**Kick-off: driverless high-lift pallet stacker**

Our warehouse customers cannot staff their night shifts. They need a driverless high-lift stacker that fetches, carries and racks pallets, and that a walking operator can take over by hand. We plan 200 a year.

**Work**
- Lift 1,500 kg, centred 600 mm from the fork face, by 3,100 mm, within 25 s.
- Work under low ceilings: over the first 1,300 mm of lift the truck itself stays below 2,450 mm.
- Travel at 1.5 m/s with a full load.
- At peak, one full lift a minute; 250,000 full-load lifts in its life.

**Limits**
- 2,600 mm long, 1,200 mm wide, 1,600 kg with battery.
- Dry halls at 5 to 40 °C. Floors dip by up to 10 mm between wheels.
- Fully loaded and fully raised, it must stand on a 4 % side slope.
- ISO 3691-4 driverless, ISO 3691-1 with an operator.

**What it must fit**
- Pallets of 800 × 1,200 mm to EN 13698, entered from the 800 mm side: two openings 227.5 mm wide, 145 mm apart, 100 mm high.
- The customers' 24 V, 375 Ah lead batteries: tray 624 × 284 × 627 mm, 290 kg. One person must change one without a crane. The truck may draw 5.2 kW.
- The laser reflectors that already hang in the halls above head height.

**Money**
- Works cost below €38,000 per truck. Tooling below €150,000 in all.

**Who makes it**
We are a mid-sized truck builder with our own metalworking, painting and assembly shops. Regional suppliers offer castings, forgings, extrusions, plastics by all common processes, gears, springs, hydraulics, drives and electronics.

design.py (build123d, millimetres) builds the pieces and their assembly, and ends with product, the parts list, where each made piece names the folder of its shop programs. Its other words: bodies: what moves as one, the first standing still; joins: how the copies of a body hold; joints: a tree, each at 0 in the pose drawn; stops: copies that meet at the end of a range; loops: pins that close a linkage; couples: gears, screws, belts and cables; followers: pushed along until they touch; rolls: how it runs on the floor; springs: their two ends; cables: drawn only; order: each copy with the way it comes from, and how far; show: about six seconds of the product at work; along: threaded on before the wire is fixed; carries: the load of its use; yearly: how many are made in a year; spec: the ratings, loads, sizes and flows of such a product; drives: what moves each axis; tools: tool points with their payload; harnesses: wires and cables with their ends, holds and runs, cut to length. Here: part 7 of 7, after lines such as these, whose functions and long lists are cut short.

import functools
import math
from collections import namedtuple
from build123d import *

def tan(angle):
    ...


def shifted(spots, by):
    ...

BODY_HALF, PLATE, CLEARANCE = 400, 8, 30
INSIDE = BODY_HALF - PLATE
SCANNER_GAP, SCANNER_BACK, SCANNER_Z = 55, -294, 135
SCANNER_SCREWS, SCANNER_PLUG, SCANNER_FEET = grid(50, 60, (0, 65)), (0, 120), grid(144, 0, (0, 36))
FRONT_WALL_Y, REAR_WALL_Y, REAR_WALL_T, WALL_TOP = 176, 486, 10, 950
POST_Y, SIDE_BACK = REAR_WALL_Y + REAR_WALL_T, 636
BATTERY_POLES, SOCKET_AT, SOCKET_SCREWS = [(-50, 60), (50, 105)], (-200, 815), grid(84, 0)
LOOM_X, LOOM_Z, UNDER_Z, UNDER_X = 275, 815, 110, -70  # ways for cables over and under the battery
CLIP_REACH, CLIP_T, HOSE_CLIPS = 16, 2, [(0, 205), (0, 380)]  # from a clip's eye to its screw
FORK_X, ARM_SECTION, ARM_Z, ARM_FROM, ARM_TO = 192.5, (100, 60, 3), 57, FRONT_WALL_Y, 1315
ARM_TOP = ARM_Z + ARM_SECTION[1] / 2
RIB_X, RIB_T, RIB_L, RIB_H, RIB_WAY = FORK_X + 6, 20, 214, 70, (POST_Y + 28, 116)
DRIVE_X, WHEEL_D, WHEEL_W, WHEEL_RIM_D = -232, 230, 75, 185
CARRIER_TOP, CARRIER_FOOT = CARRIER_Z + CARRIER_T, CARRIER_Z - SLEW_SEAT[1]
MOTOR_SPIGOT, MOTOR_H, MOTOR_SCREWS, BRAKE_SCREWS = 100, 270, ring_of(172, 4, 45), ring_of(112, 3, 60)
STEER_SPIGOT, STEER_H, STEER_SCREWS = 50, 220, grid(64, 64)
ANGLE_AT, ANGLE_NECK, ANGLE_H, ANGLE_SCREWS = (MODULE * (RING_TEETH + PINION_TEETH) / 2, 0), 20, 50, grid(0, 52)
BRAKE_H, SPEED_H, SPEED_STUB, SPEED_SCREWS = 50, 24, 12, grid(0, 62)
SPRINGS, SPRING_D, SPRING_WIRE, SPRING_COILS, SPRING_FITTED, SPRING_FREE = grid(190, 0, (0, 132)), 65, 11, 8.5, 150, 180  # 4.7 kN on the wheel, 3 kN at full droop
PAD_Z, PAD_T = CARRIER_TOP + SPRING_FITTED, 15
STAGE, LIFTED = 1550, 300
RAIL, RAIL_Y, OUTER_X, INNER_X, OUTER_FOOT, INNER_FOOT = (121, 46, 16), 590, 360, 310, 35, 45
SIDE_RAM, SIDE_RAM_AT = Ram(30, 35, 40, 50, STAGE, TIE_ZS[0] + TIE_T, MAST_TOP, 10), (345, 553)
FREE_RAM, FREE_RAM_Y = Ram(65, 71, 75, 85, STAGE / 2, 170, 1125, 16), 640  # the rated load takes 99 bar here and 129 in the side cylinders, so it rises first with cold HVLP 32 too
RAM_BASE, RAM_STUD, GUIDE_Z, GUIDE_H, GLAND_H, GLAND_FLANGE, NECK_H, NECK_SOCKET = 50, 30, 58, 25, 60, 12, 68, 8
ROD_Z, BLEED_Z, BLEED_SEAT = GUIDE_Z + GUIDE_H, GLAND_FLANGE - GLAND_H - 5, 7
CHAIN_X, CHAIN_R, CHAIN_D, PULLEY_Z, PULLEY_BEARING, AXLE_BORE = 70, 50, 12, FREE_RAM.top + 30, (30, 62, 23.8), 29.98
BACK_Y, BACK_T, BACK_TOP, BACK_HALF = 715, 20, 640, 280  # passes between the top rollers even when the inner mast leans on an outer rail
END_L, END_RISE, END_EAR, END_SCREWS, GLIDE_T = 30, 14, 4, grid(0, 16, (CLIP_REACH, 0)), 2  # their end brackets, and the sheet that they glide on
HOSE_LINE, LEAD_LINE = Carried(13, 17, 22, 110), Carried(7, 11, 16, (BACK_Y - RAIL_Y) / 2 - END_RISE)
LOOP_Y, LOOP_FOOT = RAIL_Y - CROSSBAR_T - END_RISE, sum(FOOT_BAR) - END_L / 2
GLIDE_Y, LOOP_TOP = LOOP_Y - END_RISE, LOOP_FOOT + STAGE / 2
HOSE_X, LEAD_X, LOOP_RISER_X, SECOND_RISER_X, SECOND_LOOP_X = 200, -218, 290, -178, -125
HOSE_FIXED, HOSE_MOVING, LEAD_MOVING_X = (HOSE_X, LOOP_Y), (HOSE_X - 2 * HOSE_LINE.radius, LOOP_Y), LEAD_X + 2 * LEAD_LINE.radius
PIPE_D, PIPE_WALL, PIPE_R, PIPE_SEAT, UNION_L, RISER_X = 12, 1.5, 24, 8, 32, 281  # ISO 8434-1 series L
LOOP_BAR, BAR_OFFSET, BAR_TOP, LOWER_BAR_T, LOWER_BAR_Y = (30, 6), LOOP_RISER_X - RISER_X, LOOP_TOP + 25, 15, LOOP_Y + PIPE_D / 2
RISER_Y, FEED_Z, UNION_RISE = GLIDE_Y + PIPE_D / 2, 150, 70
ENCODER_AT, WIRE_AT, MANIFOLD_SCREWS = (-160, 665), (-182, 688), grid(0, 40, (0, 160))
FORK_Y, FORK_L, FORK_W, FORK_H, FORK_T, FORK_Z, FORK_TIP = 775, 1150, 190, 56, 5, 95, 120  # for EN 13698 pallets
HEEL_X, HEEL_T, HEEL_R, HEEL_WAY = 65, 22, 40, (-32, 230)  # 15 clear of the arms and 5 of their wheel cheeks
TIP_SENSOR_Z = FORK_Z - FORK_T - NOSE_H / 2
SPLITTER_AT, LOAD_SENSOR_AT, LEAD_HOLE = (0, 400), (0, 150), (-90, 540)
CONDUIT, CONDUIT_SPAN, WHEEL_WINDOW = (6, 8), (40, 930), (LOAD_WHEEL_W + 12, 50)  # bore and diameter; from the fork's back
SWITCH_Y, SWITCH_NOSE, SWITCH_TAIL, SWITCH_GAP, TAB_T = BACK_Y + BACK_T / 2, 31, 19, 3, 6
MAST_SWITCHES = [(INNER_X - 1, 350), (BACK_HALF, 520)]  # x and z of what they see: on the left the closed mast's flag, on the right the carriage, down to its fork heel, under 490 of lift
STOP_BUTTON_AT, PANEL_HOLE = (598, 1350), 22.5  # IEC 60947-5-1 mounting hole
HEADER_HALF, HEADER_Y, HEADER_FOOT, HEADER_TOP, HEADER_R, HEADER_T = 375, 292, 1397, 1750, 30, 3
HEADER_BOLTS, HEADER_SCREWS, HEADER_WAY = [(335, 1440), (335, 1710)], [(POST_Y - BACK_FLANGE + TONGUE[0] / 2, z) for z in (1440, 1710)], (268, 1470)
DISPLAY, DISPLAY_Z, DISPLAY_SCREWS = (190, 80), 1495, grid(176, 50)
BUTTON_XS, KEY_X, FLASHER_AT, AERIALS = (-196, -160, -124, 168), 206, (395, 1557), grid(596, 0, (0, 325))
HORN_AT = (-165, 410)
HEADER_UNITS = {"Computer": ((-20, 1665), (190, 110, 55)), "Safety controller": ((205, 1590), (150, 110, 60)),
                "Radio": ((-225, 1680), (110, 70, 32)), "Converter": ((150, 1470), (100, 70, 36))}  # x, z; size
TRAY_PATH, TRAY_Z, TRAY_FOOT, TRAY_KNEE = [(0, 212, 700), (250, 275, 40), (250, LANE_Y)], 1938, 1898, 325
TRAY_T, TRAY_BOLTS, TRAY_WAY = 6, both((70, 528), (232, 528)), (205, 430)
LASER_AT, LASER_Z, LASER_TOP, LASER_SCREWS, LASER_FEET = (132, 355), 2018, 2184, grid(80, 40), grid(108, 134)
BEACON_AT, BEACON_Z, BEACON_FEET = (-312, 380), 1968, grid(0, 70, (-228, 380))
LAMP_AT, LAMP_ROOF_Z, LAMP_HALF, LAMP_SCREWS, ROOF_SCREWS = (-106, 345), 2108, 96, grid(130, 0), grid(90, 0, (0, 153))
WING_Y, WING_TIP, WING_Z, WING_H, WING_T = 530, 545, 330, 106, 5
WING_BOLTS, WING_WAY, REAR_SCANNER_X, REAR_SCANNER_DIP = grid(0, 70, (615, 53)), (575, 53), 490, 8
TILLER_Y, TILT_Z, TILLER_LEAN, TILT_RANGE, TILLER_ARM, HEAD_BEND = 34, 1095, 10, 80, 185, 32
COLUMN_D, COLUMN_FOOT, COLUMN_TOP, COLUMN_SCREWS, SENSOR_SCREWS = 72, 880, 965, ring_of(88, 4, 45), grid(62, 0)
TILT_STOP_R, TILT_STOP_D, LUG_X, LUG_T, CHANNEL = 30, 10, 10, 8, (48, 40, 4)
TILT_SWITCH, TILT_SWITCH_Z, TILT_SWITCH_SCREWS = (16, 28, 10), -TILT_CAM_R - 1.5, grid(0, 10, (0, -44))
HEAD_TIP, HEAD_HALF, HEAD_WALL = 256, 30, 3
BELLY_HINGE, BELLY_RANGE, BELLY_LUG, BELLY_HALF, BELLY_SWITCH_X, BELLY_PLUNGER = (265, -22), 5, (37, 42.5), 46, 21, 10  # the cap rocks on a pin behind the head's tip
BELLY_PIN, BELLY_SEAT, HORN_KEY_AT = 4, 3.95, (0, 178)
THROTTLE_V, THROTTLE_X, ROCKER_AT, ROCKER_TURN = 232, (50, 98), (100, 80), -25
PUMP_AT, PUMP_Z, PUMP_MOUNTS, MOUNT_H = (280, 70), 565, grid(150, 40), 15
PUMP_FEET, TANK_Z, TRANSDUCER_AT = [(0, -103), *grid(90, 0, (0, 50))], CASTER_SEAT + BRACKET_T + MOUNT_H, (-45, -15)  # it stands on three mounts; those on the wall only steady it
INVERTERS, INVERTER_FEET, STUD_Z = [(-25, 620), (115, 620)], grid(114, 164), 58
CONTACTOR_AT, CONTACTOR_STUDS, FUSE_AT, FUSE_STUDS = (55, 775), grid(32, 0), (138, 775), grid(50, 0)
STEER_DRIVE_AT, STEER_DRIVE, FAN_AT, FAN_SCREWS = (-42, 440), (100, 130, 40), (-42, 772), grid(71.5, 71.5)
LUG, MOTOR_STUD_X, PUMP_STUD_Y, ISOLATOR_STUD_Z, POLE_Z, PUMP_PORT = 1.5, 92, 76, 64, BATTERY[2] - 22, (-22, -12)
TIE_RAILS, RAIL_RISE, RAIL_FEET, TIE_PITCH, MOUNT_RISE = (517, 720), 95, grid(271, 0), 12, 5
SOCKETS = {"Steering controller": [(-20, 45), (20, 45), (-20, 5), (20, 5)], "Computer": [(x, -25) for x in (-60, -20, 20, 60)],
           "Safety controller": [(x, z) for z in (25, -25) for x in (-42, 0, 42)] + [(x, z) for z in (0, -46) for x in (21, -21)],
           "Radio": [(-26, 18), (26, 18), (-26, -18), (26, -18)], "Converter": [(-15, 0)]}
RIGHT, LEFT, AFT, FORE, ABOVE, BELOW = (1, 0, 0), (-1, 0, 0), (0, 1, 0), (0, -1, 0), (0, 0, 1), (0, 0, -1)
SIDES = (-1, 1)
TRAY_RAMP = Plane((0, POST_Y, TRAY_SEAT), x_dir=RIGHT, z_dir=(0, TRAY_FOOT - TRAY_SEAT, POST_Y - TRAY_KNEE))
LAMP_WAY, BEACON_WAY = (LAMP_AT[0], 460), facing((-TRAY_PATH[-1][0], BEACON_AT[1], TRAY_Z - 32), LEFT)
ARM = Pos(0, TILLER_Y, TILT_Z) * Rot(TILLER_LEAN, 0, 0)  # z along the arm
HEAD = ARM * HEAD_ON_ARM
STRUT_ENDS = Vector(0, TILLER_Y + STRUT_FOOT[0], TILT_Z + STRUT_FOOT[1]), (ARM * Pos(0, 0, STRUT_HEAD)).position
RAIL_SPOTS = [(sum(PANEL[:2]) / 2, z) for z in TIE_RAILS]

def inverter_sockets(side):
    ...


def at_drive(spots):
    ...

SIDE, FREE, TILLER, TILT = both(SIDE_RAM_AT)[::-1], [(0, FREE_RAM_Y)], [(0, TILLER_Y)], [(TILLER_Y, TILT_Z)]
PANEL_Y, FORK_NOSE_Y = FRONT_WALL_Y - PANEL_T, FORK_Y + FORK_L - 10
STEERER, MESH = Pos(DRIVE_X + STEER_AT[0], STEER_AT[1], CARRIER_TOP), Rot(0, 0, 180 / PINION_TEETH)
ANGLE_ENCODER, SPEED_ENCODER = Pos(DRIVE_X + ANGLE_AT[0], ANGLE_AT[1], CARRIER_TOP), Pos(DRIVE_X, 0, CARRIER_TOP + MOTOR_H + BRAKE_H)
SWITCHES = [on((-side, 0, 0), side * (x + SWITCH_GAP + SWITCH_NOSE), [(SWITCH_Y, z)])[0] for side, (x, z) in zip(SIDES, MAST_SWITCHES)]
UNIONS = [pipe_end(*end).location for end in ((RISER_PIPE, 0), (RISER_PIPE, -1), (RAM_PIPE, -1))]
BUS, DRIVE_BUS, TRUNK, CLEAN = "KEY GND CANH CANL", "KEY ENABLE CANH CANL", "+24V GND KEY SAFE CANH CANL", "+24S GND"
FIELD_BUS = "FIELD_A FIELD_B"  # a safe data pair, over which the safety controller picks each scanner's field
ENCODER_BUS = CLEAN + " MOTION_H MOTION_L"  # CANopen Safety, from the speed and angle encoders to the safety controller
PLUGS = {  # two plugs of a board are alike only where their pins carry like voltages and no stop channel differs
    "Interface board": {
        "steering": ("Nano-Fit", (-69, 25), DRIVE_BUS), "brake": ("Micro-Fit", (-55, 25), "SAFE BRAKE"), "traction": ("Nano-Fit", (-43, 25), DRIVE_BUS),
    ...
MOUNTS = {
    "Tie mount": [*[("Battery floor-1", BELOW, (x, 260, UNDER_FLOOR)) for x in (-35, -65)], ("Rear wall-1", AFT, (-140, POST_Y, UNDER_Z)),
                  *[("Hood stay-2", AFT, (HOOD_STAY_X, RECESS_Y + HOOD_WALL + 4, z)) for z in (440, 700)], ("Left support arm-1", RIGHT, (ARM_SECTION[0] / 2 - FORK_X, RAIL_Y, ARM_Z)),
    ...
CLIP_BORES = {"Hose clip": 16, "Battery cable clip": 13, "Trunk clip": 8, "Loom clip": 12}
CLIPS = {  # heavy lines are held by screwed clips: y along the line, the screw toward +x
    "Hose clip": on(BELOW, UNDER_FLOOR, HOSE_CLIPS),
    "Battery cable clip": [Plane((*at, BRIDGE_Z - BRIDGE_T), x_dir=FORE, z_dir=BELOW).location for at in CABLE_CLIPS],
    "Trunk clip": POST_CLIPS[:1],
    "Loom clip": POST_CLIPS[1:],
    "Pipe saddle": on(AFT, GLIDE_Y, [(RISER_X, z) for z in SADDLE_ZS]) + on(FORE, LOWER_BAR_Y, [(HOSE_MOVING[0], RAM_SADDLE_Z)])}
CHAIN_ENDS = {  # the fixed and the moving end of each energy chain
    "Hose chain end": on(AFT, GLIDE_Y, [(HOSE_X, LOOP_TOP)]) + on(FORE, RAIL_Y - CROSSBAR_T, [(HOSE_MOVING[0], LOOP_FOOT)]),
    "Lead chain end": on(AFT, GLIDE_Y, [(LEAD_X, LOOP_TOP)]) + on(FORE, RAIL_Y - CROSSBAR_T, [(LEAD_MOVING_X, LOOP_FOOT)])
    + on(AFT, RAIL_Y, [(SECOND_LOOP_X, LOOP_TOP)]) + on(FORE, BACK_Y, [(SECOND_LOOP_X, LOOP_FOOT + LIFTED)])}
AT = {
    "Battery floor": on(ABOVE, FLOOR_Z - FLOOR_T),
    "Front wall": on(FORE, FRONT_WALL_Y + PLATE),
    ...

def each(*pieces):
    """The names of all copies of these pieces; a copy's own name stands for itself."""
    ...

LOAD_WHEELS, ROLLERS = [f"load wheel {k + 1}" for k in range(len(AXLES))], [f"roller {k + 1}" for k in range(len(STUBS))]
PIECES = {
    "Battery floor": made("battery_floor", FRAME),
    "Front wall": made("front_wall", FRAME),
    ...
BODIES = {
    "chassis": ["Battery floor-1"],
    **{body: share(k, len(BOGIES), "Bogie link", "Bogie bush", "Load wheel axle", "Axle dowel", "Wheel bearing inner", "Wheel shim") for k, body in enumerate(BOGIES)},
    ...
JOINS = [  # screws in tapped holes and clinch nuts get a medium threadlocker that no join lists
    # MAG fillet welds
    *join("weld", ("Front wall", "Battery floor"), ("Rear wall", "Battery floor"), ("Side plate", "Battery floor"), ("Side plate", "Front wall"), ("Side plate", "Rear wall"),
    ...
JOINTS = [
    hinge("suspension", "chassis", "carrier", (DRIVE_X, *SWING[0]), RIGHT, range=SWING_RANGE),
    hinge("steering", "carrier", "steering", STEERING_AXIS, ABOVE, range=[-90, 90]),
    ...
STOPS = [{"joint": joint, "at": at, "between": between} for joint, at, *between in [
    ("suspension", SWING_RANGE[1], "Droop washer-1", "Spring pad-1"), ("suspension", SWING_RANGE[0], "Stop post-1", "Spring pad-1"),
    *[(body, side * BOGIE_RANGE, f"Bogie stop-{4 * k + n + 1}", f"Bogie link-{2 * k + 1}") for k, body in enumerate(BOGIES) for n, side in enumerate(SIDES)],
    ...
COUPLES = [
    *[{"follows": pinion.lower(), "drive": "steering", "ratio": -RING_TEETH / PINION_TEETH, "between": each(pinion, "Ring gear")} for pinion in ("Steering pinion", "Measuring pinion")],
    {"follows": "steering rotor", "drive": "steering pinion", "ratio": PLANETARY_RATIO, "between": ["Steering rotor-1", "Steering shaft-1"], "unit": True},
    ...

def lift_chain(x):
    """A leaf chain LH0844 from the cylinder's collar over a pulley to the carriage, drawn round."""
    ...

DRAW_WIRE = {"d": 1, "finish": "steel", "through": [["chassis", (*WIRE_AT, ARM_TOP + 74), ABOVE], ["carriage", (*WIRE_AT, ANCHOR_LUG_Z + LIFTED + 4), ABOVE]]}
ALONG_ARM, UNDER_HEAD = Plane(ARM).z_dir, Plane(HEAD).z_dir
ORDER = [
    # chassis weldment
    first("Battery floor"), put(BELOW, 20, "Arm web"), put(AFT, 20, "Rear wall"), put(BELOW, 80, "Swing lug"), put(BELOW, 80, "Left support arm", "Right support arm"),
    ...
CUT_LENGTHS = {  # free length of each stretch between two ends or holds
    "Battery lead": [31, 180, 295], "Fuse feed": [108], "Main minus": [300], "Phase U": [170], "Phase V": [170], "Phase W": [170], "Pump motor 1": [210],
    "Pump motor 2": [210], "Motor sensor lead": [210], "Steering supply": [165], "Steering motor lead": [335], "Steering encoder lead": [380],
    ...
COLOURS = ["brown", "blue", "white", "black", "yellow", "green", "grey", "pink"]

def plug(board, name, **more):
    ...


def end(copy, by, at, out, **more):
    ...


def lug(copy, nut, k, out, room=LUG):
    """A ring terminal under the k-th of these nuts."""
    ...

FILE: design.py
def socket(unit, k, by):
    (x, z), size, back = (*HEADER_UNITS[unit], POST_Y - HEADER_T) if unit in HEADER_UNITS else (STEER_DRIVE_AT, STEER_DRIVE, PANEL_Y)
    return end(unit, by, (x + SOCKETS[unit][k][0], back - size[2] - 4, z + SOCKETS[unit][k][1]), FORE, row=RIGHT, keyed="coded and labelled")


def drive_socket(n, k, by):
    x, z = shifted(inverter_sockets(-SIDES[n]), INVERTERS[n])[k]
    return end(("Traction controller", "Pump controller")[n], by, (x, PANEL_Y - STUD_Z + 2, z), FORE, row=RIGHT, keyed="coded and labelled")


def tie(copy, at, along):
    return {"tie": each(copy)[0], "at": at, "along": along}


def mount(piece, k, d, along):
    _, way, at = MOUNTS[piece][k]
    return tie(f"{piece}-{k + 1}", Vector(at) + Vector(way) * (MOUNT_RISE + d / 2), along)


def clip(piece, k, along):
    return {"by": f"{piece}-{k + 1}", "at": (CLIPS[piece][k] * Pos(0, 0, CLIP_BORES[piece] / 2 + CLIP_T)).position, "along": along}


def rail(k, web, d):
    return tie(f"Tie rail-{k + 1}", (RAIL_SPOTS[k][0] + web * TIE_PITCH, PANEL_Y - RAIL_RISE - d / 2, TIE_RAILS[k]), ABOVE)


def chain_end(piece, k):
    return {"by": f"{piece}-{k + 1}", "at": (CHAIN_ENDS[piece][k] * Pos(0, 0, END_RISE)).position, "along": BELOW}


def angle_socket(side):
    return end("Angle encoder", "M8 4", (ANGLE_ENCODER * Pos(side * 10, 0, ANGLE_H)).position, ABOVE, keyed="bus in and out are alike")


def sheath(word):
    return {"chain": True} if word == "chain" else {"in": word} if word in each("Fork conduit") else {"cover": word}


def harness(name, after, *runs, **conductors):
    """Each run lists an end or hold, the points that lead on from it, and so on; ends are named a, b, c in their order."""
    ends, holds, laid, lengths = {}, {}, [], iter(CUT_LENGTHS.get(name, ()))
    for run in runs:
        via, arrived = [], False
        for stop in run:
            if isinstance(stop, str):
                continue
            via += [next(lengths, 0) for _ in range(arrived)]
            arrived = isinstance(stop, dict)
            if arrived:
                table, key = (ends, "abcdefghijkl"[len(ends)]) if "along" not in stop else (holds, f"h{len(holds) + 1}")
                key = next((known for known in table if table[known] is stop), key)
                table[key] = stop
            via.append(key if arrived else stop)
        laid.append({"via": via, **sheath(run[-1])} if isinstance(run[-1], str) else via)
    return {"name": name, "after": each(after)[-1], "ends": ends, "holds": holds, "runs": laid, **conductors}


def cores(nets, size, d, amps, kind="cable", ends="ab"):
    nets = nets.split()
    amps = amps if isinstance(amps, dict) else dict.fromkeys(nets, amps)
    return {"kind": f"{len(nets)}x{size} {kind}", "d": d, "from": ends[0], "to": ends[1],
            "cores": [[net, str(k + 1), str(k + 1), COLOURS[k], 0.05 if net.startswith("CAN") else amps[net]] for k, net in enumerate(nets)]}


def ready_made(kind, d, ends="ab"):
    return {"kind": kind, "d": d, "from": ends[0], "to": ends[1]}


def cable(name, after, conductor, *run):
    return harness(name, after, run, cables=[conductor])


def power(name, net, size, amps, *run):
    return harness(name, DRIVE_WIRED, run, wires=[[net, "a.1", "b.1", size, amps]])


def from_board(board, name, size, d, amps, *run, after=None, kind="cable"):
    after = after or {"Interface board": DRIVE_WIRED, "Header board": HEADER_WIRED, "Tiller board": "Throttle screw"}[board]
    return cable(name.capitalize() + " lead", after, cores(PLUGS[board][name][2], size, d, amps, kind), plug(board, name), *run)


def up_the_post(k, d):
    """From the drive compartment over the battery, up inside a post and into the header."""
    x = SIDES[k] * LOOM_X
    way = SIDES[k] * HEADER_WAY[0]
    return [(x, 150, LOOM_Z), (x, 330, LOOM_Z), (x, POST_Y, LOOM_Z), (x * 1.08, 528, LOOM_Z + 60), clip(("Trunk clip", "Loom clip")[k], 0, ABOVE),
            mount("Post tie mount", 6 * k, d, ABOVE), (way * 1.04, 530, HEADER_WAY[1] - 60), (way, POST_Y, HEADER_WAY[1] - 8), (way, POST_Y - 30, HEADER_WAY[1] - 8)]

def forks_lead():
    """Under the battery, up the outer frame (tied before the inner one goes in), and through two energy chains to the carriage."""
    d, brackets = LEAD_LINE.d, [chain_end("Lead chain end", k) for k in range(4)]
    outer = [{**tie(bar, (-LOOP_RISER_X, GLIDE_Y + d / 2, z), ABOVE), "after": "Side elbow-2"} for bar, zs in (("Riser bar", (285, 580)), ("Outer loop bar", (860, 1010))) for z in zs]
    inner = [tie("Upper loop bar", (SECOND_RISER_X, RAIL_Y + d / 2, z), ABOVE) for z in (830, 1010)]
    return harness("Forks lead", MAST_WIRED,
                   [plug(MAIN, "forks"), (30, 110, 330), (-55, 140, 150), mount("Tie mount", 1, d, AFT), (UNDER_X - 4, REAR_WALL_Y, UNDER_Z + 4), (-100, 512, UNDER_Z),
                    mount("Tie mount", 2, d, LEFT), (-RIB_X - RIB_T / 2, *RIB_WAY), (-270, 535, 150), *outer, ((LEAD_X - LOOP_RISER_X) / 2, LOOP_Y - 5, LOOP_TOP + 55), brackets[0]],
                   [*brackets[:2], "chain"],
                   [brackets[1], tie("Lower loop bar", (LEAD_MOVING_X, LOWER_BAR_Y - d / 2, 325), ABOVE), (-135, 575, 480), (-172, 596, 680), *inner,
                    ((SECOND_RISER_X + SECOND_LOOP_X) / 2, RAIL_Y + 9, LOOP_TOP + 48), brackets[2]],
                   [*brackets[2:], "chain"],
                   [brackets[3], (-106, 690, LEAD_HOLE[1] + LIFTED - 40), (LEAD_HOLE[0], BACK_Y + 10, LEAD_HOLE[1] + LIFTED), (LEAD_HOLE[0], 760, 770),
                    end("Sensor splitter", "lead", (-32, BACK_Y + BACK_T + 12, SPLITTER_AT[1] + 20 + LIFTED), LEFT)],
                   cables=[cores(PLUGS[MAIN]["forks"][2], 0.34, d, 0.15, "drag-chain cable")])


def free_lift_hose():
    fixed, moving = (chain_end("Hose chain end", k) for k in range(2))
    return harness("Free-lift hose", "Plunger bolt", [union_end(1, "Riser pipe"), fixed], [fixed, moving, "chain"], [moving, union_end(2, "Free-lift cylinder base")], cables=[LOOP_HOSE])


def fork_tip_lead(k):
    """Through the steel conduit, sealed at both mouths, through the fork's back and out of its heel."""
    side, (x, _, z), y = SIDES[k], AT["Fork conduit"][k].position, FORK_Y + HEEL_WAY[0]
    rear, front = ({"by": "glue", "on": f"Fork conduit-{k + 1}", "at": (x, FORK_Y + along, z), "along": FORE} for along in CONDUIT_SPAN)
    return harness(f"Fork tip lead {k + 1}", "Carriage sensor screw", [end(f"Fork tip sensor-{k + 1}", "lead", (side * FORK_X, FORK_NOSE_Y - 36, TIP_SENSOR_Z + LIFTED), FORE), front],
                   [front, rear, f"Fork conduit-{k + 1}"],
                   [rear, (x + side * 2, FORK_Y - 12, z + 4), (x + side * 18, y, z + 60), (side * (FORK_X - HEEL_X - 8), y, HEEL_WAY[1] + LIFTED), (side * 50, y, 560),
                    {**splitter_port(side), "fitted_in_place": True}, "sleeve"], cables=[cores("KEY GND TIP_" + "LR"[k], 0.14, 3, 0.05)])


def splitter_port(k):
    return end("Sensor splitter", "M8 3", (22 * k, BACK_Y + BACK_T + 16, SPLITTER_AT[1] - 34 + LIFTED), BELOW, keyed="numbered")


def safety_leads(k):
    """The rear scanner, the stop button and the mast switch of one side, up the post and across the header to the safety controller."""
    side, (way, z), name = SIDES[k], HEADER_WAY, ("Left", "Right")[k]
    inward = lambda dx, dz: [(side * 295, 522, z + dz), (side * (way + dx), POST_Y, z + dz), (side * (way + dx), 460, z + dz), *[(-200, 390 + dx, 1560 + dz), (60, 380 + dx, 1580 + dz)] * (side < 0)]
    wing = (WING_WAY[0], WING_Z + WING_WAY[1])
    return [cable(f"{name} rear scanner lead", HEADER_WIRED, cores(f"{CLEAN} {name.upper()}_A {name.upper()}_B {FIELD_BUS}", 0.14, 5, 0.2, "twisted-pair cable"), end(f"Rear scanner-{k + 1}", "lead", (side * (REAR_SCANNER_X - 30), *wing), (-side, 0, 0)),
                  (side * INSIDE, *wing), (side * 374, wing[0], wing[1] + 50), mount("Tie mount", 6 + k, 5, ABOVE), *[mount("Post tie mount", 6 * k + n, 5, ABOVE) for n in (1, 2, 3)],
                  (side * 380, 535, 1420), mount("Post tie mount", 6 * k + 4, 5, (-side, 0, 0)), *inward(-7, 6), socket("Safety controller", (3, 4)[k], "M8 6")),
            cable(f"{name} stop lead", HEADER_WIRED, cores(f"TEST_A STOP_{name[0]}A TEST_B STOP_{name[0]}B", 0.25, 4.5, 0.05),
                  end(f"Stop button-{k + 1}", "lead", (side * (INSIDE - 14), STOP_BUTTON_AT[0] - 11, STOP_BUTTON_AT[1]), FORE), (side * 380, 555, 1400), (side * 380, 530, 1460),
                  mount("Post tie mount", 6 * k + 5, 4.5, (-side, 0, 0)), *inward(7, 11), socket("Safety controller", (1, 2)[k], "M8 4")),
            cable(f"{name} mast switch lead", HEADER_WIRED, cores(f"{CLEAN} MAST_{name[0]}A MAST_{name[0]}B", 0.14, 4, 0.05),
                  end(f"Mast switch-{k + 1}", "M8 4", (SWITCHES[k] * Pos(0, 0, -SWITCH_TAIL)).position, (side, 0, 0), exit=ABOVE, after=each(MAST_WIRED)[-1]), (side * 380, 695, MAST_SWITCHES[k][1] + 55),
                  *[mount("Switch tie mount", 5 * k + n, 4, ABOVE) for n in range(4)], (side * 380, 620, 1380), (side * 380, 535, 1505),
                  mount("Switch tie mount", 5 * k + 4, 4, (-side, 0, 0)), *inward(-3, 14), socket("Safety controller", (7, 8)[k], "M8 5"))]


def safety_loom():
    """Up the right post, apart from the trunk: the front scanner's lead, the link with the second stop channel and the mirror contact, and the encoders' bus."""
    d = CLIP_BORES["Loom clip"]
    low, high = mount("Tie mount", 3, d, ABOVE), {"at": (HEADER_WAY[0] + 12, 400, HEADER_WAY[1] + 10), "along": (0, -0.8, 0.6)}
    return harness("Safety loom", HEADER_WIRED, [end("Front scanner", "M12 8", (0, SCANNER_BACK + 6, SCANNER_Z + SCANNER_PLUG[1]), AFT), (0, -200, 255), (90, -125, 300), low],
                   [plug(MAIN, "link"), (160, 40, 395), (168, -100, 375), low], [angle_socket(1), (-30, -25, 465), (70, -110, 390), (150, -145, 370), low],
                   [low, mount("Tie mount", 4, d, ABOVE), (220, -70, 805), *up_the_post(1, d), high],
                   [high, socket("Safety controller", 5, "M8 6")], [high, socket("Safety controller", 6, "M8 8")], [high, socket("Safety controller", 9, "Nano-Fit 2x2")],
                   cables=[cores(f"{CLEAN} FRONT_A FRONT_B {FIELD_BUS}", 0.25, 5.6, 0.3, "twisted-pair cable", "ad"), cores(PLUGS[MAIN]["link"][2], 0.34, 5, 0.1, "twisted-pair cable", "be"),
                           cores(ENCODER_BUS, 0.25, 4.5, 0.1, "twisted-pair cable", "cf")])


def tray_loom():
    """Laser, beacon and spot lamp: through a corrugated conduit from the header's roof into the tray."""
    low = {"by": "Roof grommet-1", "at": (*TRAY_WAY, HEADER_TOP - 1.5), "along": ABOVE}
    high = {"by": "Roof grommet-2", "at": (AT["Roof grommet"][1] * Pos(0, 0, 1.5)).position, "along": TRAY_RAMP.z_dir}
    board = lambda name, x: [plug("Header board", name), (x + 50, 415, 1570), (110, 410, 1640), (190, 425, 1690), low]
    laser = lambda x, by: end("Navigation laser", by, (LASER_AT[0] + x, LASER_AT[1], LASER_Z - 4), BELOW)
    lamp_back = Vector(0, 1, tan(15)).normalized()
    return harness("Tray loom", "Tray bolt", board("beacon", -32), board("spot lamp", -20), board("laser", -8), [socket("Computer", 3, "RJ45"), (110, 360, 1650), (190, 410, 1690), low],
                   [low, high, "conduit 20"],
                   [high, (150, 440, 1905), (-200, BEACON_AT[1], TRAY_Z - 32), (-270, BEACON_AT[1], TRAY_Z - 32), end("Beacon", "M8 3", (*BEACON_AT, BEACON_Z - 14), BELOW)],
                   [high, (150, 460, 1900), (LAMP_WAY[0] + 40, LAMP_WAY[1], 1900), (*LAMP_WAY, TRAY_Z), (LAMP_WAY[0], 445, 2025),
                    end("Spot lamp", "M8 4", Vector(*LAMP_AT, TRAY_Z + 95) + lamp_back * 40, lamp_back)],
                   [high, (175, 430, 1912), (LASER_AT[0] - 5, LASER_AT[1] + 12, TRAY_Z - 6), laser(-11, "M12 4")],
                   [high, (205, 420, 1920), (LASER_AT[0] + 14, LASER_AT[1] + 6, TRAY_Z - 6), laser(11, "M12 8")],
                   cables=[cores("KEY BEACON", 0.34, 4, 0.25, ends="ae"), cores("KEY SPOT", 0.34, 4, 0.25, ends="bf"), cores(CLEAN, 0.5, 4.5, 1.1, ends="cg"),
                           ready_made("Cat5e patch cable", 4.5, "dh")])


DRIVE_WIRED, HEADER_WIRED, MAST_WIRED, ALL_WIRED = "Droop bolt", "Header nut", "Mast bolt", "Swivel sensor screw"
MAIN, HEADER, TILLER_NODE = PLUGS
BATTERY_AMPS = 177  # 215 A for 20 s and 155 A for 40 s in each minute, as a steady current
PHASE_AMPS, CONTROL_AMPS = 160, {"+24V": 7.7, "GND": 7.7, "KEY": 1.1, "SAFE": 2.5}
PUMP_AMPS = 120  # 205 A for a 20 s lift in each minute, as a steady current
HOSE, LOOP_HOSE, BRANCH = (ready_made(f"black hydraulic hose SAE 100R17 DN{bore}", d) for bore, d in ((10, 16), (8, 13), (6, 11)))
BREAKOUT = {"at": (SOCKET_AT[0], 310, SOCKET_AT[1]), "along": AFT}
in_head = lambda *at: (HEAD * Pos(*at)).position
in_arm = lambda *at: (ARM * Pos(*at)).position
hose_end = lambda k: end(f"Side cylinder base-{k + 1}", "fitting", (AT["Side elbow"][k] * Pos(22, 0, 16)).position, Plane(AT["Side elbow"][k]).x_dir, drawn=f"Side elbow-{k + 1}")
union_end = lambda k, feeds: end(feeds, "fitting", (UNIONS[k] * Pos(0, 0, UNION_L)).position, Plane(UNIONS[k]).z_dir, drawn=f"Hose union-{k + 1}")
manifold_end = lambda side, z: end("Manifold", "fitting", (side * 40, POST_Y + 16, z), (side, 0, 0), after=each(HEADER_WIRED)[-1])  # before the mast closes it in
on_console = lambda copy, x: end(copy, "lead", (x, HEADER_Y + 30, DISPLAY_Z), AFT)
HARNESSES = [
    # power
    harness("Battery lead", "Battery stop bolt", [end("Battery socket", "SB175", (SOCKET_AT[0], FRONT_WALL_Y + PLATE + 40, SOCKET_AT[1]), AFT, row=RIGHT, amps=280), BREAKOUT],  # UL rating with 50 mm2
            [BREAKOUT, lug("Battery", "Pole nut", 0, LEFT)], [BREAKOUT, lug("Battery", "Pole nut", 1, LEFT)],
            wires=[["BAT+", "a.2", "b.1", "50 mm2 silicone red", BATTERY_AMPS], ["GND", "a.1", "c.1", "50 mm2 silicone black", BATTERY_AMPS]]),
    power("Main plus", "BAT+", "50 mm2 silicone red", BATTERY_AMPS, end("Battery socket", "lead", (SOCKET_AT[0] + 13, FRONT_WALL_Y - 6, SOCKET_AT[1]), FORE),
          (-160, 40, 880), *[clip("Battery cable clip", k, RIGHT) for k in range(2)], lug("Isolator", "Isolator terminal nut", 0, LEFT), "sleeve"),
    power("Fuse feed", "ISOLATED+", "50 mm2 silicone red", BATTERY_AMPS, lug("Isolator", "Isolator terminal nut", 1, (-0.9, 0.44, 0)), lug("Main fuse", "Terminal nut", 5, ABOVE)),
    power("Main minus", "GND", "50 mm2 silicone black", BATTERY_AMPS, end("Battery socket", "lead", (SOCKET_AT[0] - 13, FRONT_WALL_Y - 6, SOCKET_AT[1]), FORE), (-200, 100, 740),
          lug("Traction controller", "Terminal nut", 6, LEFT, 0)),
    *[power(f"Phase {phase}", phase, "35 mm2 silicone orange", PHASE_AMPS, lug("Traction controller", "Terminal nut", k, LEFT), lug("Traction motor", "Motor terminal nut", k, AFT)) for k, phase in enumerate("UVW")],
    *[power(f"Pump motor {k + 1}", net, "35 mm2 silicone " + colour, PUMP_AMPS, lug("Pump controller", "Terminal nut", 3 + k, RIGHT), (190, 50, 640 - 27 * k), lug("Pump unit", "Terminal nut", 9 - k, LEFT))
      for k, (net, colour) in enumerate((("M+", "red"), ("M-", "blue")))],
    # drive compartment
    cable("Motor sensor lead", DRIVE_WIRED, cores("+12V GND SPEED_A SPEED_B", 0.25, 4.5, 0.05), drive_socket(0, 1, "Micro-Fit 2x2"), (-20, 30, 550),
          end("Traction motor", "M8 4", (DRIVE_X + 90, 0, CARRIER_TOP + 150), RIGHT)),
    cable("Steering supply", DRIVE_WIRED, cores("AUX+ GND", 2.5, 8, 16, "silicone cable"), drive_socket(0, 2, "Mega-Fit 2x1"), (0, 45, 522), socket("Steering controller", 1, "Mega-Fit 2x1")),
    cable("Steering motor lead", DRIVE_WIRED, cores("SU SV SW", 2.5, 8.5, 16, "silicone cable"), socket("Steering controller", 0, "Mega-Fit 2x2"), (-60, 20, 570), (-70, -40, 660),
          end("Steering motor", "Mega-Fit 2x2", (STEERER * Pos(18, 0, STEER_H + 14)).position, ABOVE)),
    cable("Steering encoder lead", DRIVE_WIRED, cores("+5VE GND ENC_A ENC_B", 0.25, 4.5, 0.05), socket("Steering controller", 2, "Micro-Fit 2x2"), (-80, 40, 480), (-95, -20, 620), (-115, -50, 665),
          end("Steering motor", "M8 4", (STEERER * Pos(-18, 0, STEER_H + 14)).position, ABOVE)),
    cable("Speed encoder lead", DRIVE_WIRED, cores(ENCODER_BUS, 0.25, 4.5, 0.05, "twisted-pair cable"), end("Speed encoder", "lead", (SPEED_ENCODER * Pos(37, 0, SPEED_H / 2)).position, RIGHT),
          (-140, -25, 680), (-125, -32, 600), (-95, -25, 490), angle_socket(-1)),
    harness("Control supply", DRIVE_WIRED, [plug(MAIN, "supply"), SUPPLY_TIE := rail(0, 8, 5)],
            [SUPPLY_TIE, rail(1, 8, 2.5), end("Main fuse", "spade 6.3", (FUSE_AT[0], PANEL_Y - STUD_Z + 8, FUSE_AT[1]), FORE)],
            [SUPPLY_TIE, (145, 85, 625), lug("Pump controller", "Terminal nut", 7, RIGHT, 0)], wires=[["B+", "a.1", "b.1", "1 mm2 red", CONTROL_AMPS["+24V"]], ["GND", "a.2", "c.1", "1 mm2 black", CONTROL_AMPS["GND"]]]),
    from_board(MAIN, "steering", 0.25, 4.5, 0.2, (10, 90, 455), socket("Steering controller", 3, "Nano-Fit 2x2"), kind="twisted-pair cable"),
    from_board(MAIN, "traction", 0.25, 4.5, 0.2, rail(0, 1, 4.5), (35, 66, 590), drive_socket(0, 0, "Nano-Fit 2x2"), kind="twisted-pair cable"),
    from_board(MAIN, "pump", 0.25, 4.5, 0.2, rail(0, 2, 4.5), drive_socket(1, 0, "Nano-Fit 2x2"), kind="twisted-pair cable"),
    from_board(MAIN, "brake", 0.5, 4.5, 1.3, rail(0, 0, 4.5), rail(1, -8, 4.5), (-80, 50, 755), (-112, 15, 700),
               end("Brake", "lead", (DRIVE_X + 65, 0, CARRIER_TOP + MOTOR_H + 30), RIGHT)),
    from_board(MAIN, "fan", 0.25, 3.5, 0.15, rail(0, 3, 3.5), rail(1, -3, 3.5), end("Fan", "lead", (FAN_AT[0] + 40, PANEL_Y - 30, FAN_AT[1] - 20), RIGHT)),
    from_board(MAIN, "contactor", 0.25, 4.5, 0.5, rail(0, 7, 4.5), rail(1, 5, 4.5), end("Contactor", "lead", (CONTACTOR_AT[0] + 18, PANEL_Y - STUD_Z + 8, CONTACTOR_AT[1] - 22), FORE)),
    from_board(MAIN, "valve", 0.5, 4.5, 0.8, rail(0, 9, 4.5), (190, 10, 580), end("Pump unit", "Deutsch 2", (PUMP_AT[0] + 2, PUMP_AT[1] - 100, PUMP_Z + 12), LEFT)),
    from_board(MAIN, "pressure", 0.14, 4, 0.02, (172, 50, 460), (165, 28, 520), end("Pump unit", "lead", (PUMP_AT[0] - 86, PUMP_AT[1] + TRANSDUCER_AT[0], PUMP_Z + TRANSDUCER_AT[1]), LEFT), kind="screened cable"),
    from_board(MAIN, "swivel", 0.14, 4, 0.05, rail(0, 6, 4), rail(1, 2, 4), end("Swivel sensor", "lead", (20, TILLER_Y - 18, COLUMN_FOOT - 28), BELOW), after=ALL_WIRED),
    from_board(MAIN, "trunk", 1, 8, CONTROL_AMPS, rail(0, 4, 8), rail(1, -5, 8), (-120, 55, 790), (-250, 80, LOOM_Z), *up_the_post(0, 8), (-205, 415, 1478), plug(HEADER, "trunk"),
               after=HEADER_WIRED, kind="twisted-pair cable"),
    # tiller
    cable("Tiller lead", "Throttle screw", cores(BUS, 0.14, 3.5, 0.1, "twisted-pair robot cable"),
          *[{**stop, "after": each(ALL_WIRED)[-1]} for stop in (plug(MAIN, "tiller", fitted_in_place=True), rail(0, 5, 3.8), rail(1, -1, 3.8))],
          (25, TILLER_Y + 8, 785), (0, TILLER_Y, 835), (0, TILLER_Y, 990), {**mount("Turret tie mount", 0, 3.8, ABOVE), "after": "Strut foot pin-1"}, (0, TILLER_Y + 30, TILT_Z), in_arm(0, 10, 50),
          tie("Arm tie mount", in_arm(0, CHANNEL[1] / 2 - CHANNEL[2] - MOUNT_RISE - 1.9, 100), Plane(ARM).z_dir), in_arm(0, 12, 180), in_head(12, 30, -18), in_head(16, 66, 6),
          plug(TILLER_NODE, "bus")),
    *[from_board(TILLER_NODE, name, 0.08, 2.4, 0.01, in_head(side * 50, 116, 6), in_head(side * 85, 92, -4), end(f"Rocker key-{k + 1}", "lead", in_head(side * ROCKER_AT[0], ROCKER_AT[1], HEAD_HALF - 14), -UNDER_HEAD))
      for k, (side, name) in enumerate(zip(SIDES, ("left rocker", "right rocker")))],
    from_board(TILLER_NODE, "throttle", 0.08, 2.4, 0.02, in_head(-10, 150, 4), in_head(-12, 190, -8), end("Throttle sensor", "lead", in_head(-4, THROTTLE_V - 14, -20), -Plane(HEAD).y_dir)),
    from_board(TILLER_NODE, "belly", 0.08, 2.4, 0.01, in_head(16, 145, 6), in_head(15, 185, 14), in_head(BELLY_SWITCH_X, 228, 20), end("Belly switch", "lead", in_head(BELLY_SWITCH_X, HEAD_TIP - 14, 7.5), UNDER_HEAD)),
    from_board(TILLER_NODE, "horn key", 0.08, 2.2, 0.01, in_head(2, 155, 14), end("Horn key", "lead", in_head(*HORN_KEY_AT, 14 - HEAD_HALF), UNDER_HEAD)),
    cable("Tilt lead", "Tilt switch screw", cores(PLUGS[MAIN]["tilt"][2], 0.14, 3.9, 0.05, "robot cable"),
          *[{**stop, "after": each(ALL_WIRED)[-1]} for stop in (plug(MAIN, "tilt", fitted_in_place=True), rail(0, -1, 3.9), rail(1, -2, 3.9))],
          (-3, TILLER_Y - 2, 835), (-3, TILLER_Y - 2, 985), (-LUG_X - LUG_T / 2, TILLER_Y, TILT_Z - 78),
          end("Tilt switch", "lead", (-LUG_X - LUG_T - TILT_SWITCH[2] / 2, TILLER_Y, TILT_Z + TILT_SWITCH_Z - TILT_SWITCH[1]), BELOW), "sleeve"),
    # header
    from_board(HEADER, "converter", 0.5, 5.5, 3.4, (70, 415, 1478), socket("Converter", 0, "Micro-Fit 2x2")),
    from_board(HEADER, "computer", 0.34, 5, 1.1, (-100, 395, 1590), socket("Computer", 0, "Micro-Fit 2x2"), kind="twisted-pair cable"),
    from_board(HEADER, "radio", 0.25, 3.5, 0.2, (-160, 420, 1600), socket("Radio", 3, "Micro-Fit 2x1")),
    from_board(HEADER, "safety", 0.5, 6.5, 2.8, (80, 395, 1555), socket("Safety controller", 0, "Micro-Fit 2x3"), kind="twisted-pair cable"),
    cable("Radio link", HEADER_WIRED, ready_made("Cat5e patch cable", 4.5), socket("Computer", 1, "RJ45"), (-140, 365, 1655), socket("Radio", 2, "RJ45")),
    safety_loom(), *safety_leads(0), *safety_leads(1),
    *[from_board(HEADER, name, 0.25, 4.5, 0.02, on_console(f"{name.capitalize()} button", x), after=MAST_WIRED) for name, x in zip(("start", "hold", "reset", "mode"), BUTTON_XS)],
    from_board(HEADER, "key switch", 1, 6, CONTROL_AMPS["+24V"], on_console("Key switch", KEY_X), after=MAST_WIRED),
    from_board(HEADER, "display", 0.25, 4.5, 0.2, end("Display", "Micro-Fit 2x2", (20, HEADER_Y + 28, DISPLAY_Z), AFT), after=MAST_WIRED, kind="twisted-pair cable"),
    from_board(HEADER, "horn", 0.25, 3.5, 0.05, end("Horn", "lead", (*HORN_AT, HEADER_FOOT + 24), ABOVE), after=MAST_WIRED),
    *[from_board(HEADER, name, 0.25, 3.5, 0.05, (side * 200, 415, 1520), end(f"Flasher-{k + 1}", "lead", (side * (HEADER_HALF - 14), *FLASHER_AT), (-side, 0, 0)), after=MAST_WIRED)
      for k, (side, name) in enumerate(zip(SIDES, ("left flasher", "right flasher")))],
    *[cable(f"Aerial lead {k + 1}", "Console screw", ready_made("RG174 coax", 2.8), end(f"Aerial-{k + 1}", "lead", (*at, HEADER_TOP - 14), BELOW), (0.85 * at[0], 340, 1700), socket("Radio", k, "SMA"))
      for k, at in enumerate(AERIALS)],
    tray_loom(),
    # mast and forks
    from_board(MAIN, "encoder", 0.25, 4.5, 0.1, (60, 110, 330), (-20, 140, 150), mount("Tie mount", 0, 4.5, AFT), (UNDER_X + 4, REAR_WALL_Y, UNDER_Z - 4), mount("Tie mount", 5, 4.5, AFT), (-95, 650, 80),
               end("Height encoder", "lead", (ENCODER_AT[0] + 28, ENCODER_AT[1], ARM_TOP + 18), RIGHT), kind="twisted-pair cable"),
    forks_lead(), fork_tip_lead(0), fork_tip_lead(1),
    cable("Load sensor lead", "Carriage sensor screw", cores("KEY GND LOAD", 0.14, 3.5, 0.05), end("Load sensor", "lead", (0, BACK_Y + BACK_T + 16, LOAD_SENSOR_AT[1] + 30 + LIFTED), ABOVE), splitter_port(0)),
    # oil
    cable("Pressure hose", DRIVE_WIRED, HOSE, end("Pump unit", "fitting", (PUMP_AT[0] + PUMP_PORT[0], PUMP_AT[1] - 79, PUMP_Z + PUMP_PORT[1]), FORE), (245, -85, 470), (190, -80, 320), (100, -10, 170),
          (20, 110, 125), *[clip("Hose clip", k, AFT) for k in range(2)], end("Manifold", "fitting", (0, POST_Y - 16, UNDER_Z), FORE)),
    *[cable(f"Side hose {k + 1}", MAST_WIRED, BRANCH, manifold_end(side, 175), hose_end(k)) for k, side in enumerate(SIDES)],
    cable("Feed hose", MAST_WIRED, LOOP_HOSE, manifold_end(1, FEED_Z), union_end(0, "Riser pipe")),
    free_lift_hose(),
]

PAYLOAD, LOAD_CENTRE, PEAK_BAR, RAM_FORCE, PLUNGER_FORCE = 1500, 600, 160, 46400, 19700  # the peak is what the relief valve lets build up at full flow
product = {
    "name": "Automated high-lift pallet stacker",
    "yearly": 200,
    "pieces": PIECES,
    "bodies": BODIES,
    "joins": JOINS,
    "joints": JOINTS,
    "stops": STOPS,
    "couples": COUPLES,
    "followers": [{"joint": "belly plunger", "between": ["Belly plunger-1", "Belly button-1"], "toward": 1}, {"joint": "detent", "between": ["Detent ball-1", "Detent seat-1", "Turret plate-1"], "toward": 1}],

    "loops": [{"between": ["gas spring rod", "turret"], "at": STRUT_ENDS[0], "axis": RIGHT}],
    "springs": [{"copy": f"Carrier spring-{k + 1}", "from": ["carrier", (x, y, CARRIER_TOP)], "to": ["chassis", (x, y, PAD_Z)]} for k, (x, y) in enumerate(at_drive(SPRINGS))]
    + [{"copy": "Gas spring-1", "from": ["tiller", STRUT_ENDS[1]], "to": ["turret", STRUT_ENDS[0]]}],
    "rolls": {"along": FORE, "driven_by": "traction",
              "wheels": [["traction", "Drive tyre-1"], ["caster wheel", "Caster wheel-1"], *zip(LOAD_WHEELS, each("Load wheel tyre"))]},
    "drives": [
        {"joint": "traction", "by": ["Traction motor-1", "Traction rotor-1"], "rated": 180, "peak": 450, "speed": 846, "brake": True, "with": "steering"},  # 9.5 N m x 20; 1.7 m/s
        {"joint": "steering", "by": ["Steering motor-1", "Steering rotor-1"], "rated": 190, "peak": 380, "speed": 75},  # 1.15 N m x 40 x 5
        # 14 L/min at 140 bar, and the relief valve's 150; the free-lift rod rises first, the check valve holds both, and the transducer stops the pump at 110 % of the rated load
        {"joint": "free-lift ram", "by": ["Free-lift cylinder base-1", "Free-lift rod-1"], "rated": RAM_FORCE, "peak": 49700, "speed": 70, "brake": True},
        {"joint": "mast lift", "by": ["Side cylinder base-1", "Side plunger-1"], "rated": PLUNGER_FORCE, "peak": 21200, "speed": 160, "brake": True},
    ],
    "tools": [{"on": "Fork blade-1", "at": (0, FORK_Y + LOAD_CENTRE, FORK_Z + LIFTED), "payload_kg": PAYLOAD}],
    "carries": [{"on": each("Fork blade"), "newtons": PAYLOAD * 9.81}],
    # Rails, all 24 V: BAT+ from the battery through isolator, 250 A fuse and contactor to the bus bars, 155 A in travel or 215 A in a lift, never both; AUX+ 16 A from the
    # traction controller's 20 A fuse; B+ 7.7 A from the 10 A control fuse to the interface board, and on as +24V up the trunk to the key switch. Behind that the header board
    # fuses KEY (1.9 A on 2.5), the converter's FEED (3.4 A on 5) and COILS (2.5 A on 3.5); +24S 3 A from the converter.
    # Traction motor and its sensor bearing: traction controller (phases, motor sensor lead). Pump motor: pump controller. Steering motor and its encoder:
    # steering controller. Brake, contactor, lowering valve, fan, swivel sensor, tilt switch, pressure transducer, fork sensors: interface board. Height encoder, tiller board,
    # display: CAN. Buttons, lamps and horn: header board. Navigation laser and radio: Ethernet to the computer.
    # Scanners, both stop buttons, both mast switches, angle encoder and speed encoder: safety controller, on leads that pass no drive. It stops the truck on two channels:
    # SAFE (left post) feeds brake, contactor and valve; ENABLE (right post) closes their return and enables the three controllers. It reads the contactor's mirror contact,
    # and picks the scanners' fields by the two encoders. Unless both mast switches are made it allows 0.3 m/s, and it stops the truck if they and the height encoder disagree.
    # Forks first, it allows 0.3 m/s without a driver (ISO 3691-4) and 1.1 m/s by the tiller. Toward a walking driver the front scanner's near field stays on, and guards his feet.
    # The pump slows before the end of each stroke. The lowering valve shuts as soon as the height encoder shows that the forks have stopped, before the chains go slack.
    "cables": [lift_chain(-CHAIN_X), lift_chain(CHAIN_X), DRAW_WIRE],
    "harnesses": HARNESSES,
    "order": ORDER,
    "show": [{"move": {"free-lift ram": -LIFTED / 2}, "seconds": 0.6}, {"move": {"traction": -300}, "seconds": 1}, {"move": {"free-lift ram": (STAGE - LIFTED) / 2}, "seconds": 1.2},
             {"move": {"mast lift": STAGE}, "seconds": 1.2}, {"move": {"mast lift": 0}, "seconds": 0.8}, {"move": {"free-lift ram": 0, "traction": 0}, "seconds": 1},
             {"move": {"steering": 60, "tiller swivel": 60, "tiller tilt": 45, "belly button": BELLY_RANGE}, "seconds": 0.8},
             {"move": {"steering": 0, "tiller swivel": 0, "tiller tilt": 0, "belly button": 0}, "seconds": 0.6}],
    "spec": {"size": [None, 2335, LASER_TOP], "grams": 1370000, "volts": 24, "watts": 5200,  # the mass is an estimate, within 1,300 to 1,450 kg
             "work": [{"drive": "free-lift ram", "by": "fluid", "out": "free lift", "travel": STAGE, "newtons": PAYLOAD * 9.81, "rated": RAM_FORCE},
                      {"drive": "mast lift", "by": "fluid", "out": "mast lift", "travel": STAGE, "newtons": PAYLOAD * 9.81, "rated": PLUNGER_FORCE}],
             "loads": [{"in": tube, "bar": PEAK_BAR} for tube in each("Side cylinder tube", "Free-lift cylinder tube")],
             "flows": [{"of": "oil", "bar": PEAK_BAR, "in": (AT[name + " elbow"][0] * Pos(18, 0, 16)).position, "out": out, "bore": bore}
                       for name, out, bore in (("Free-lift", (*FREE[0], FREE_RAM.foot + ROD_Z), 5), ("Side", (*SIDE[0], SIDE_RAM.foot + GUIDE_Z - 12), 5))]},
}
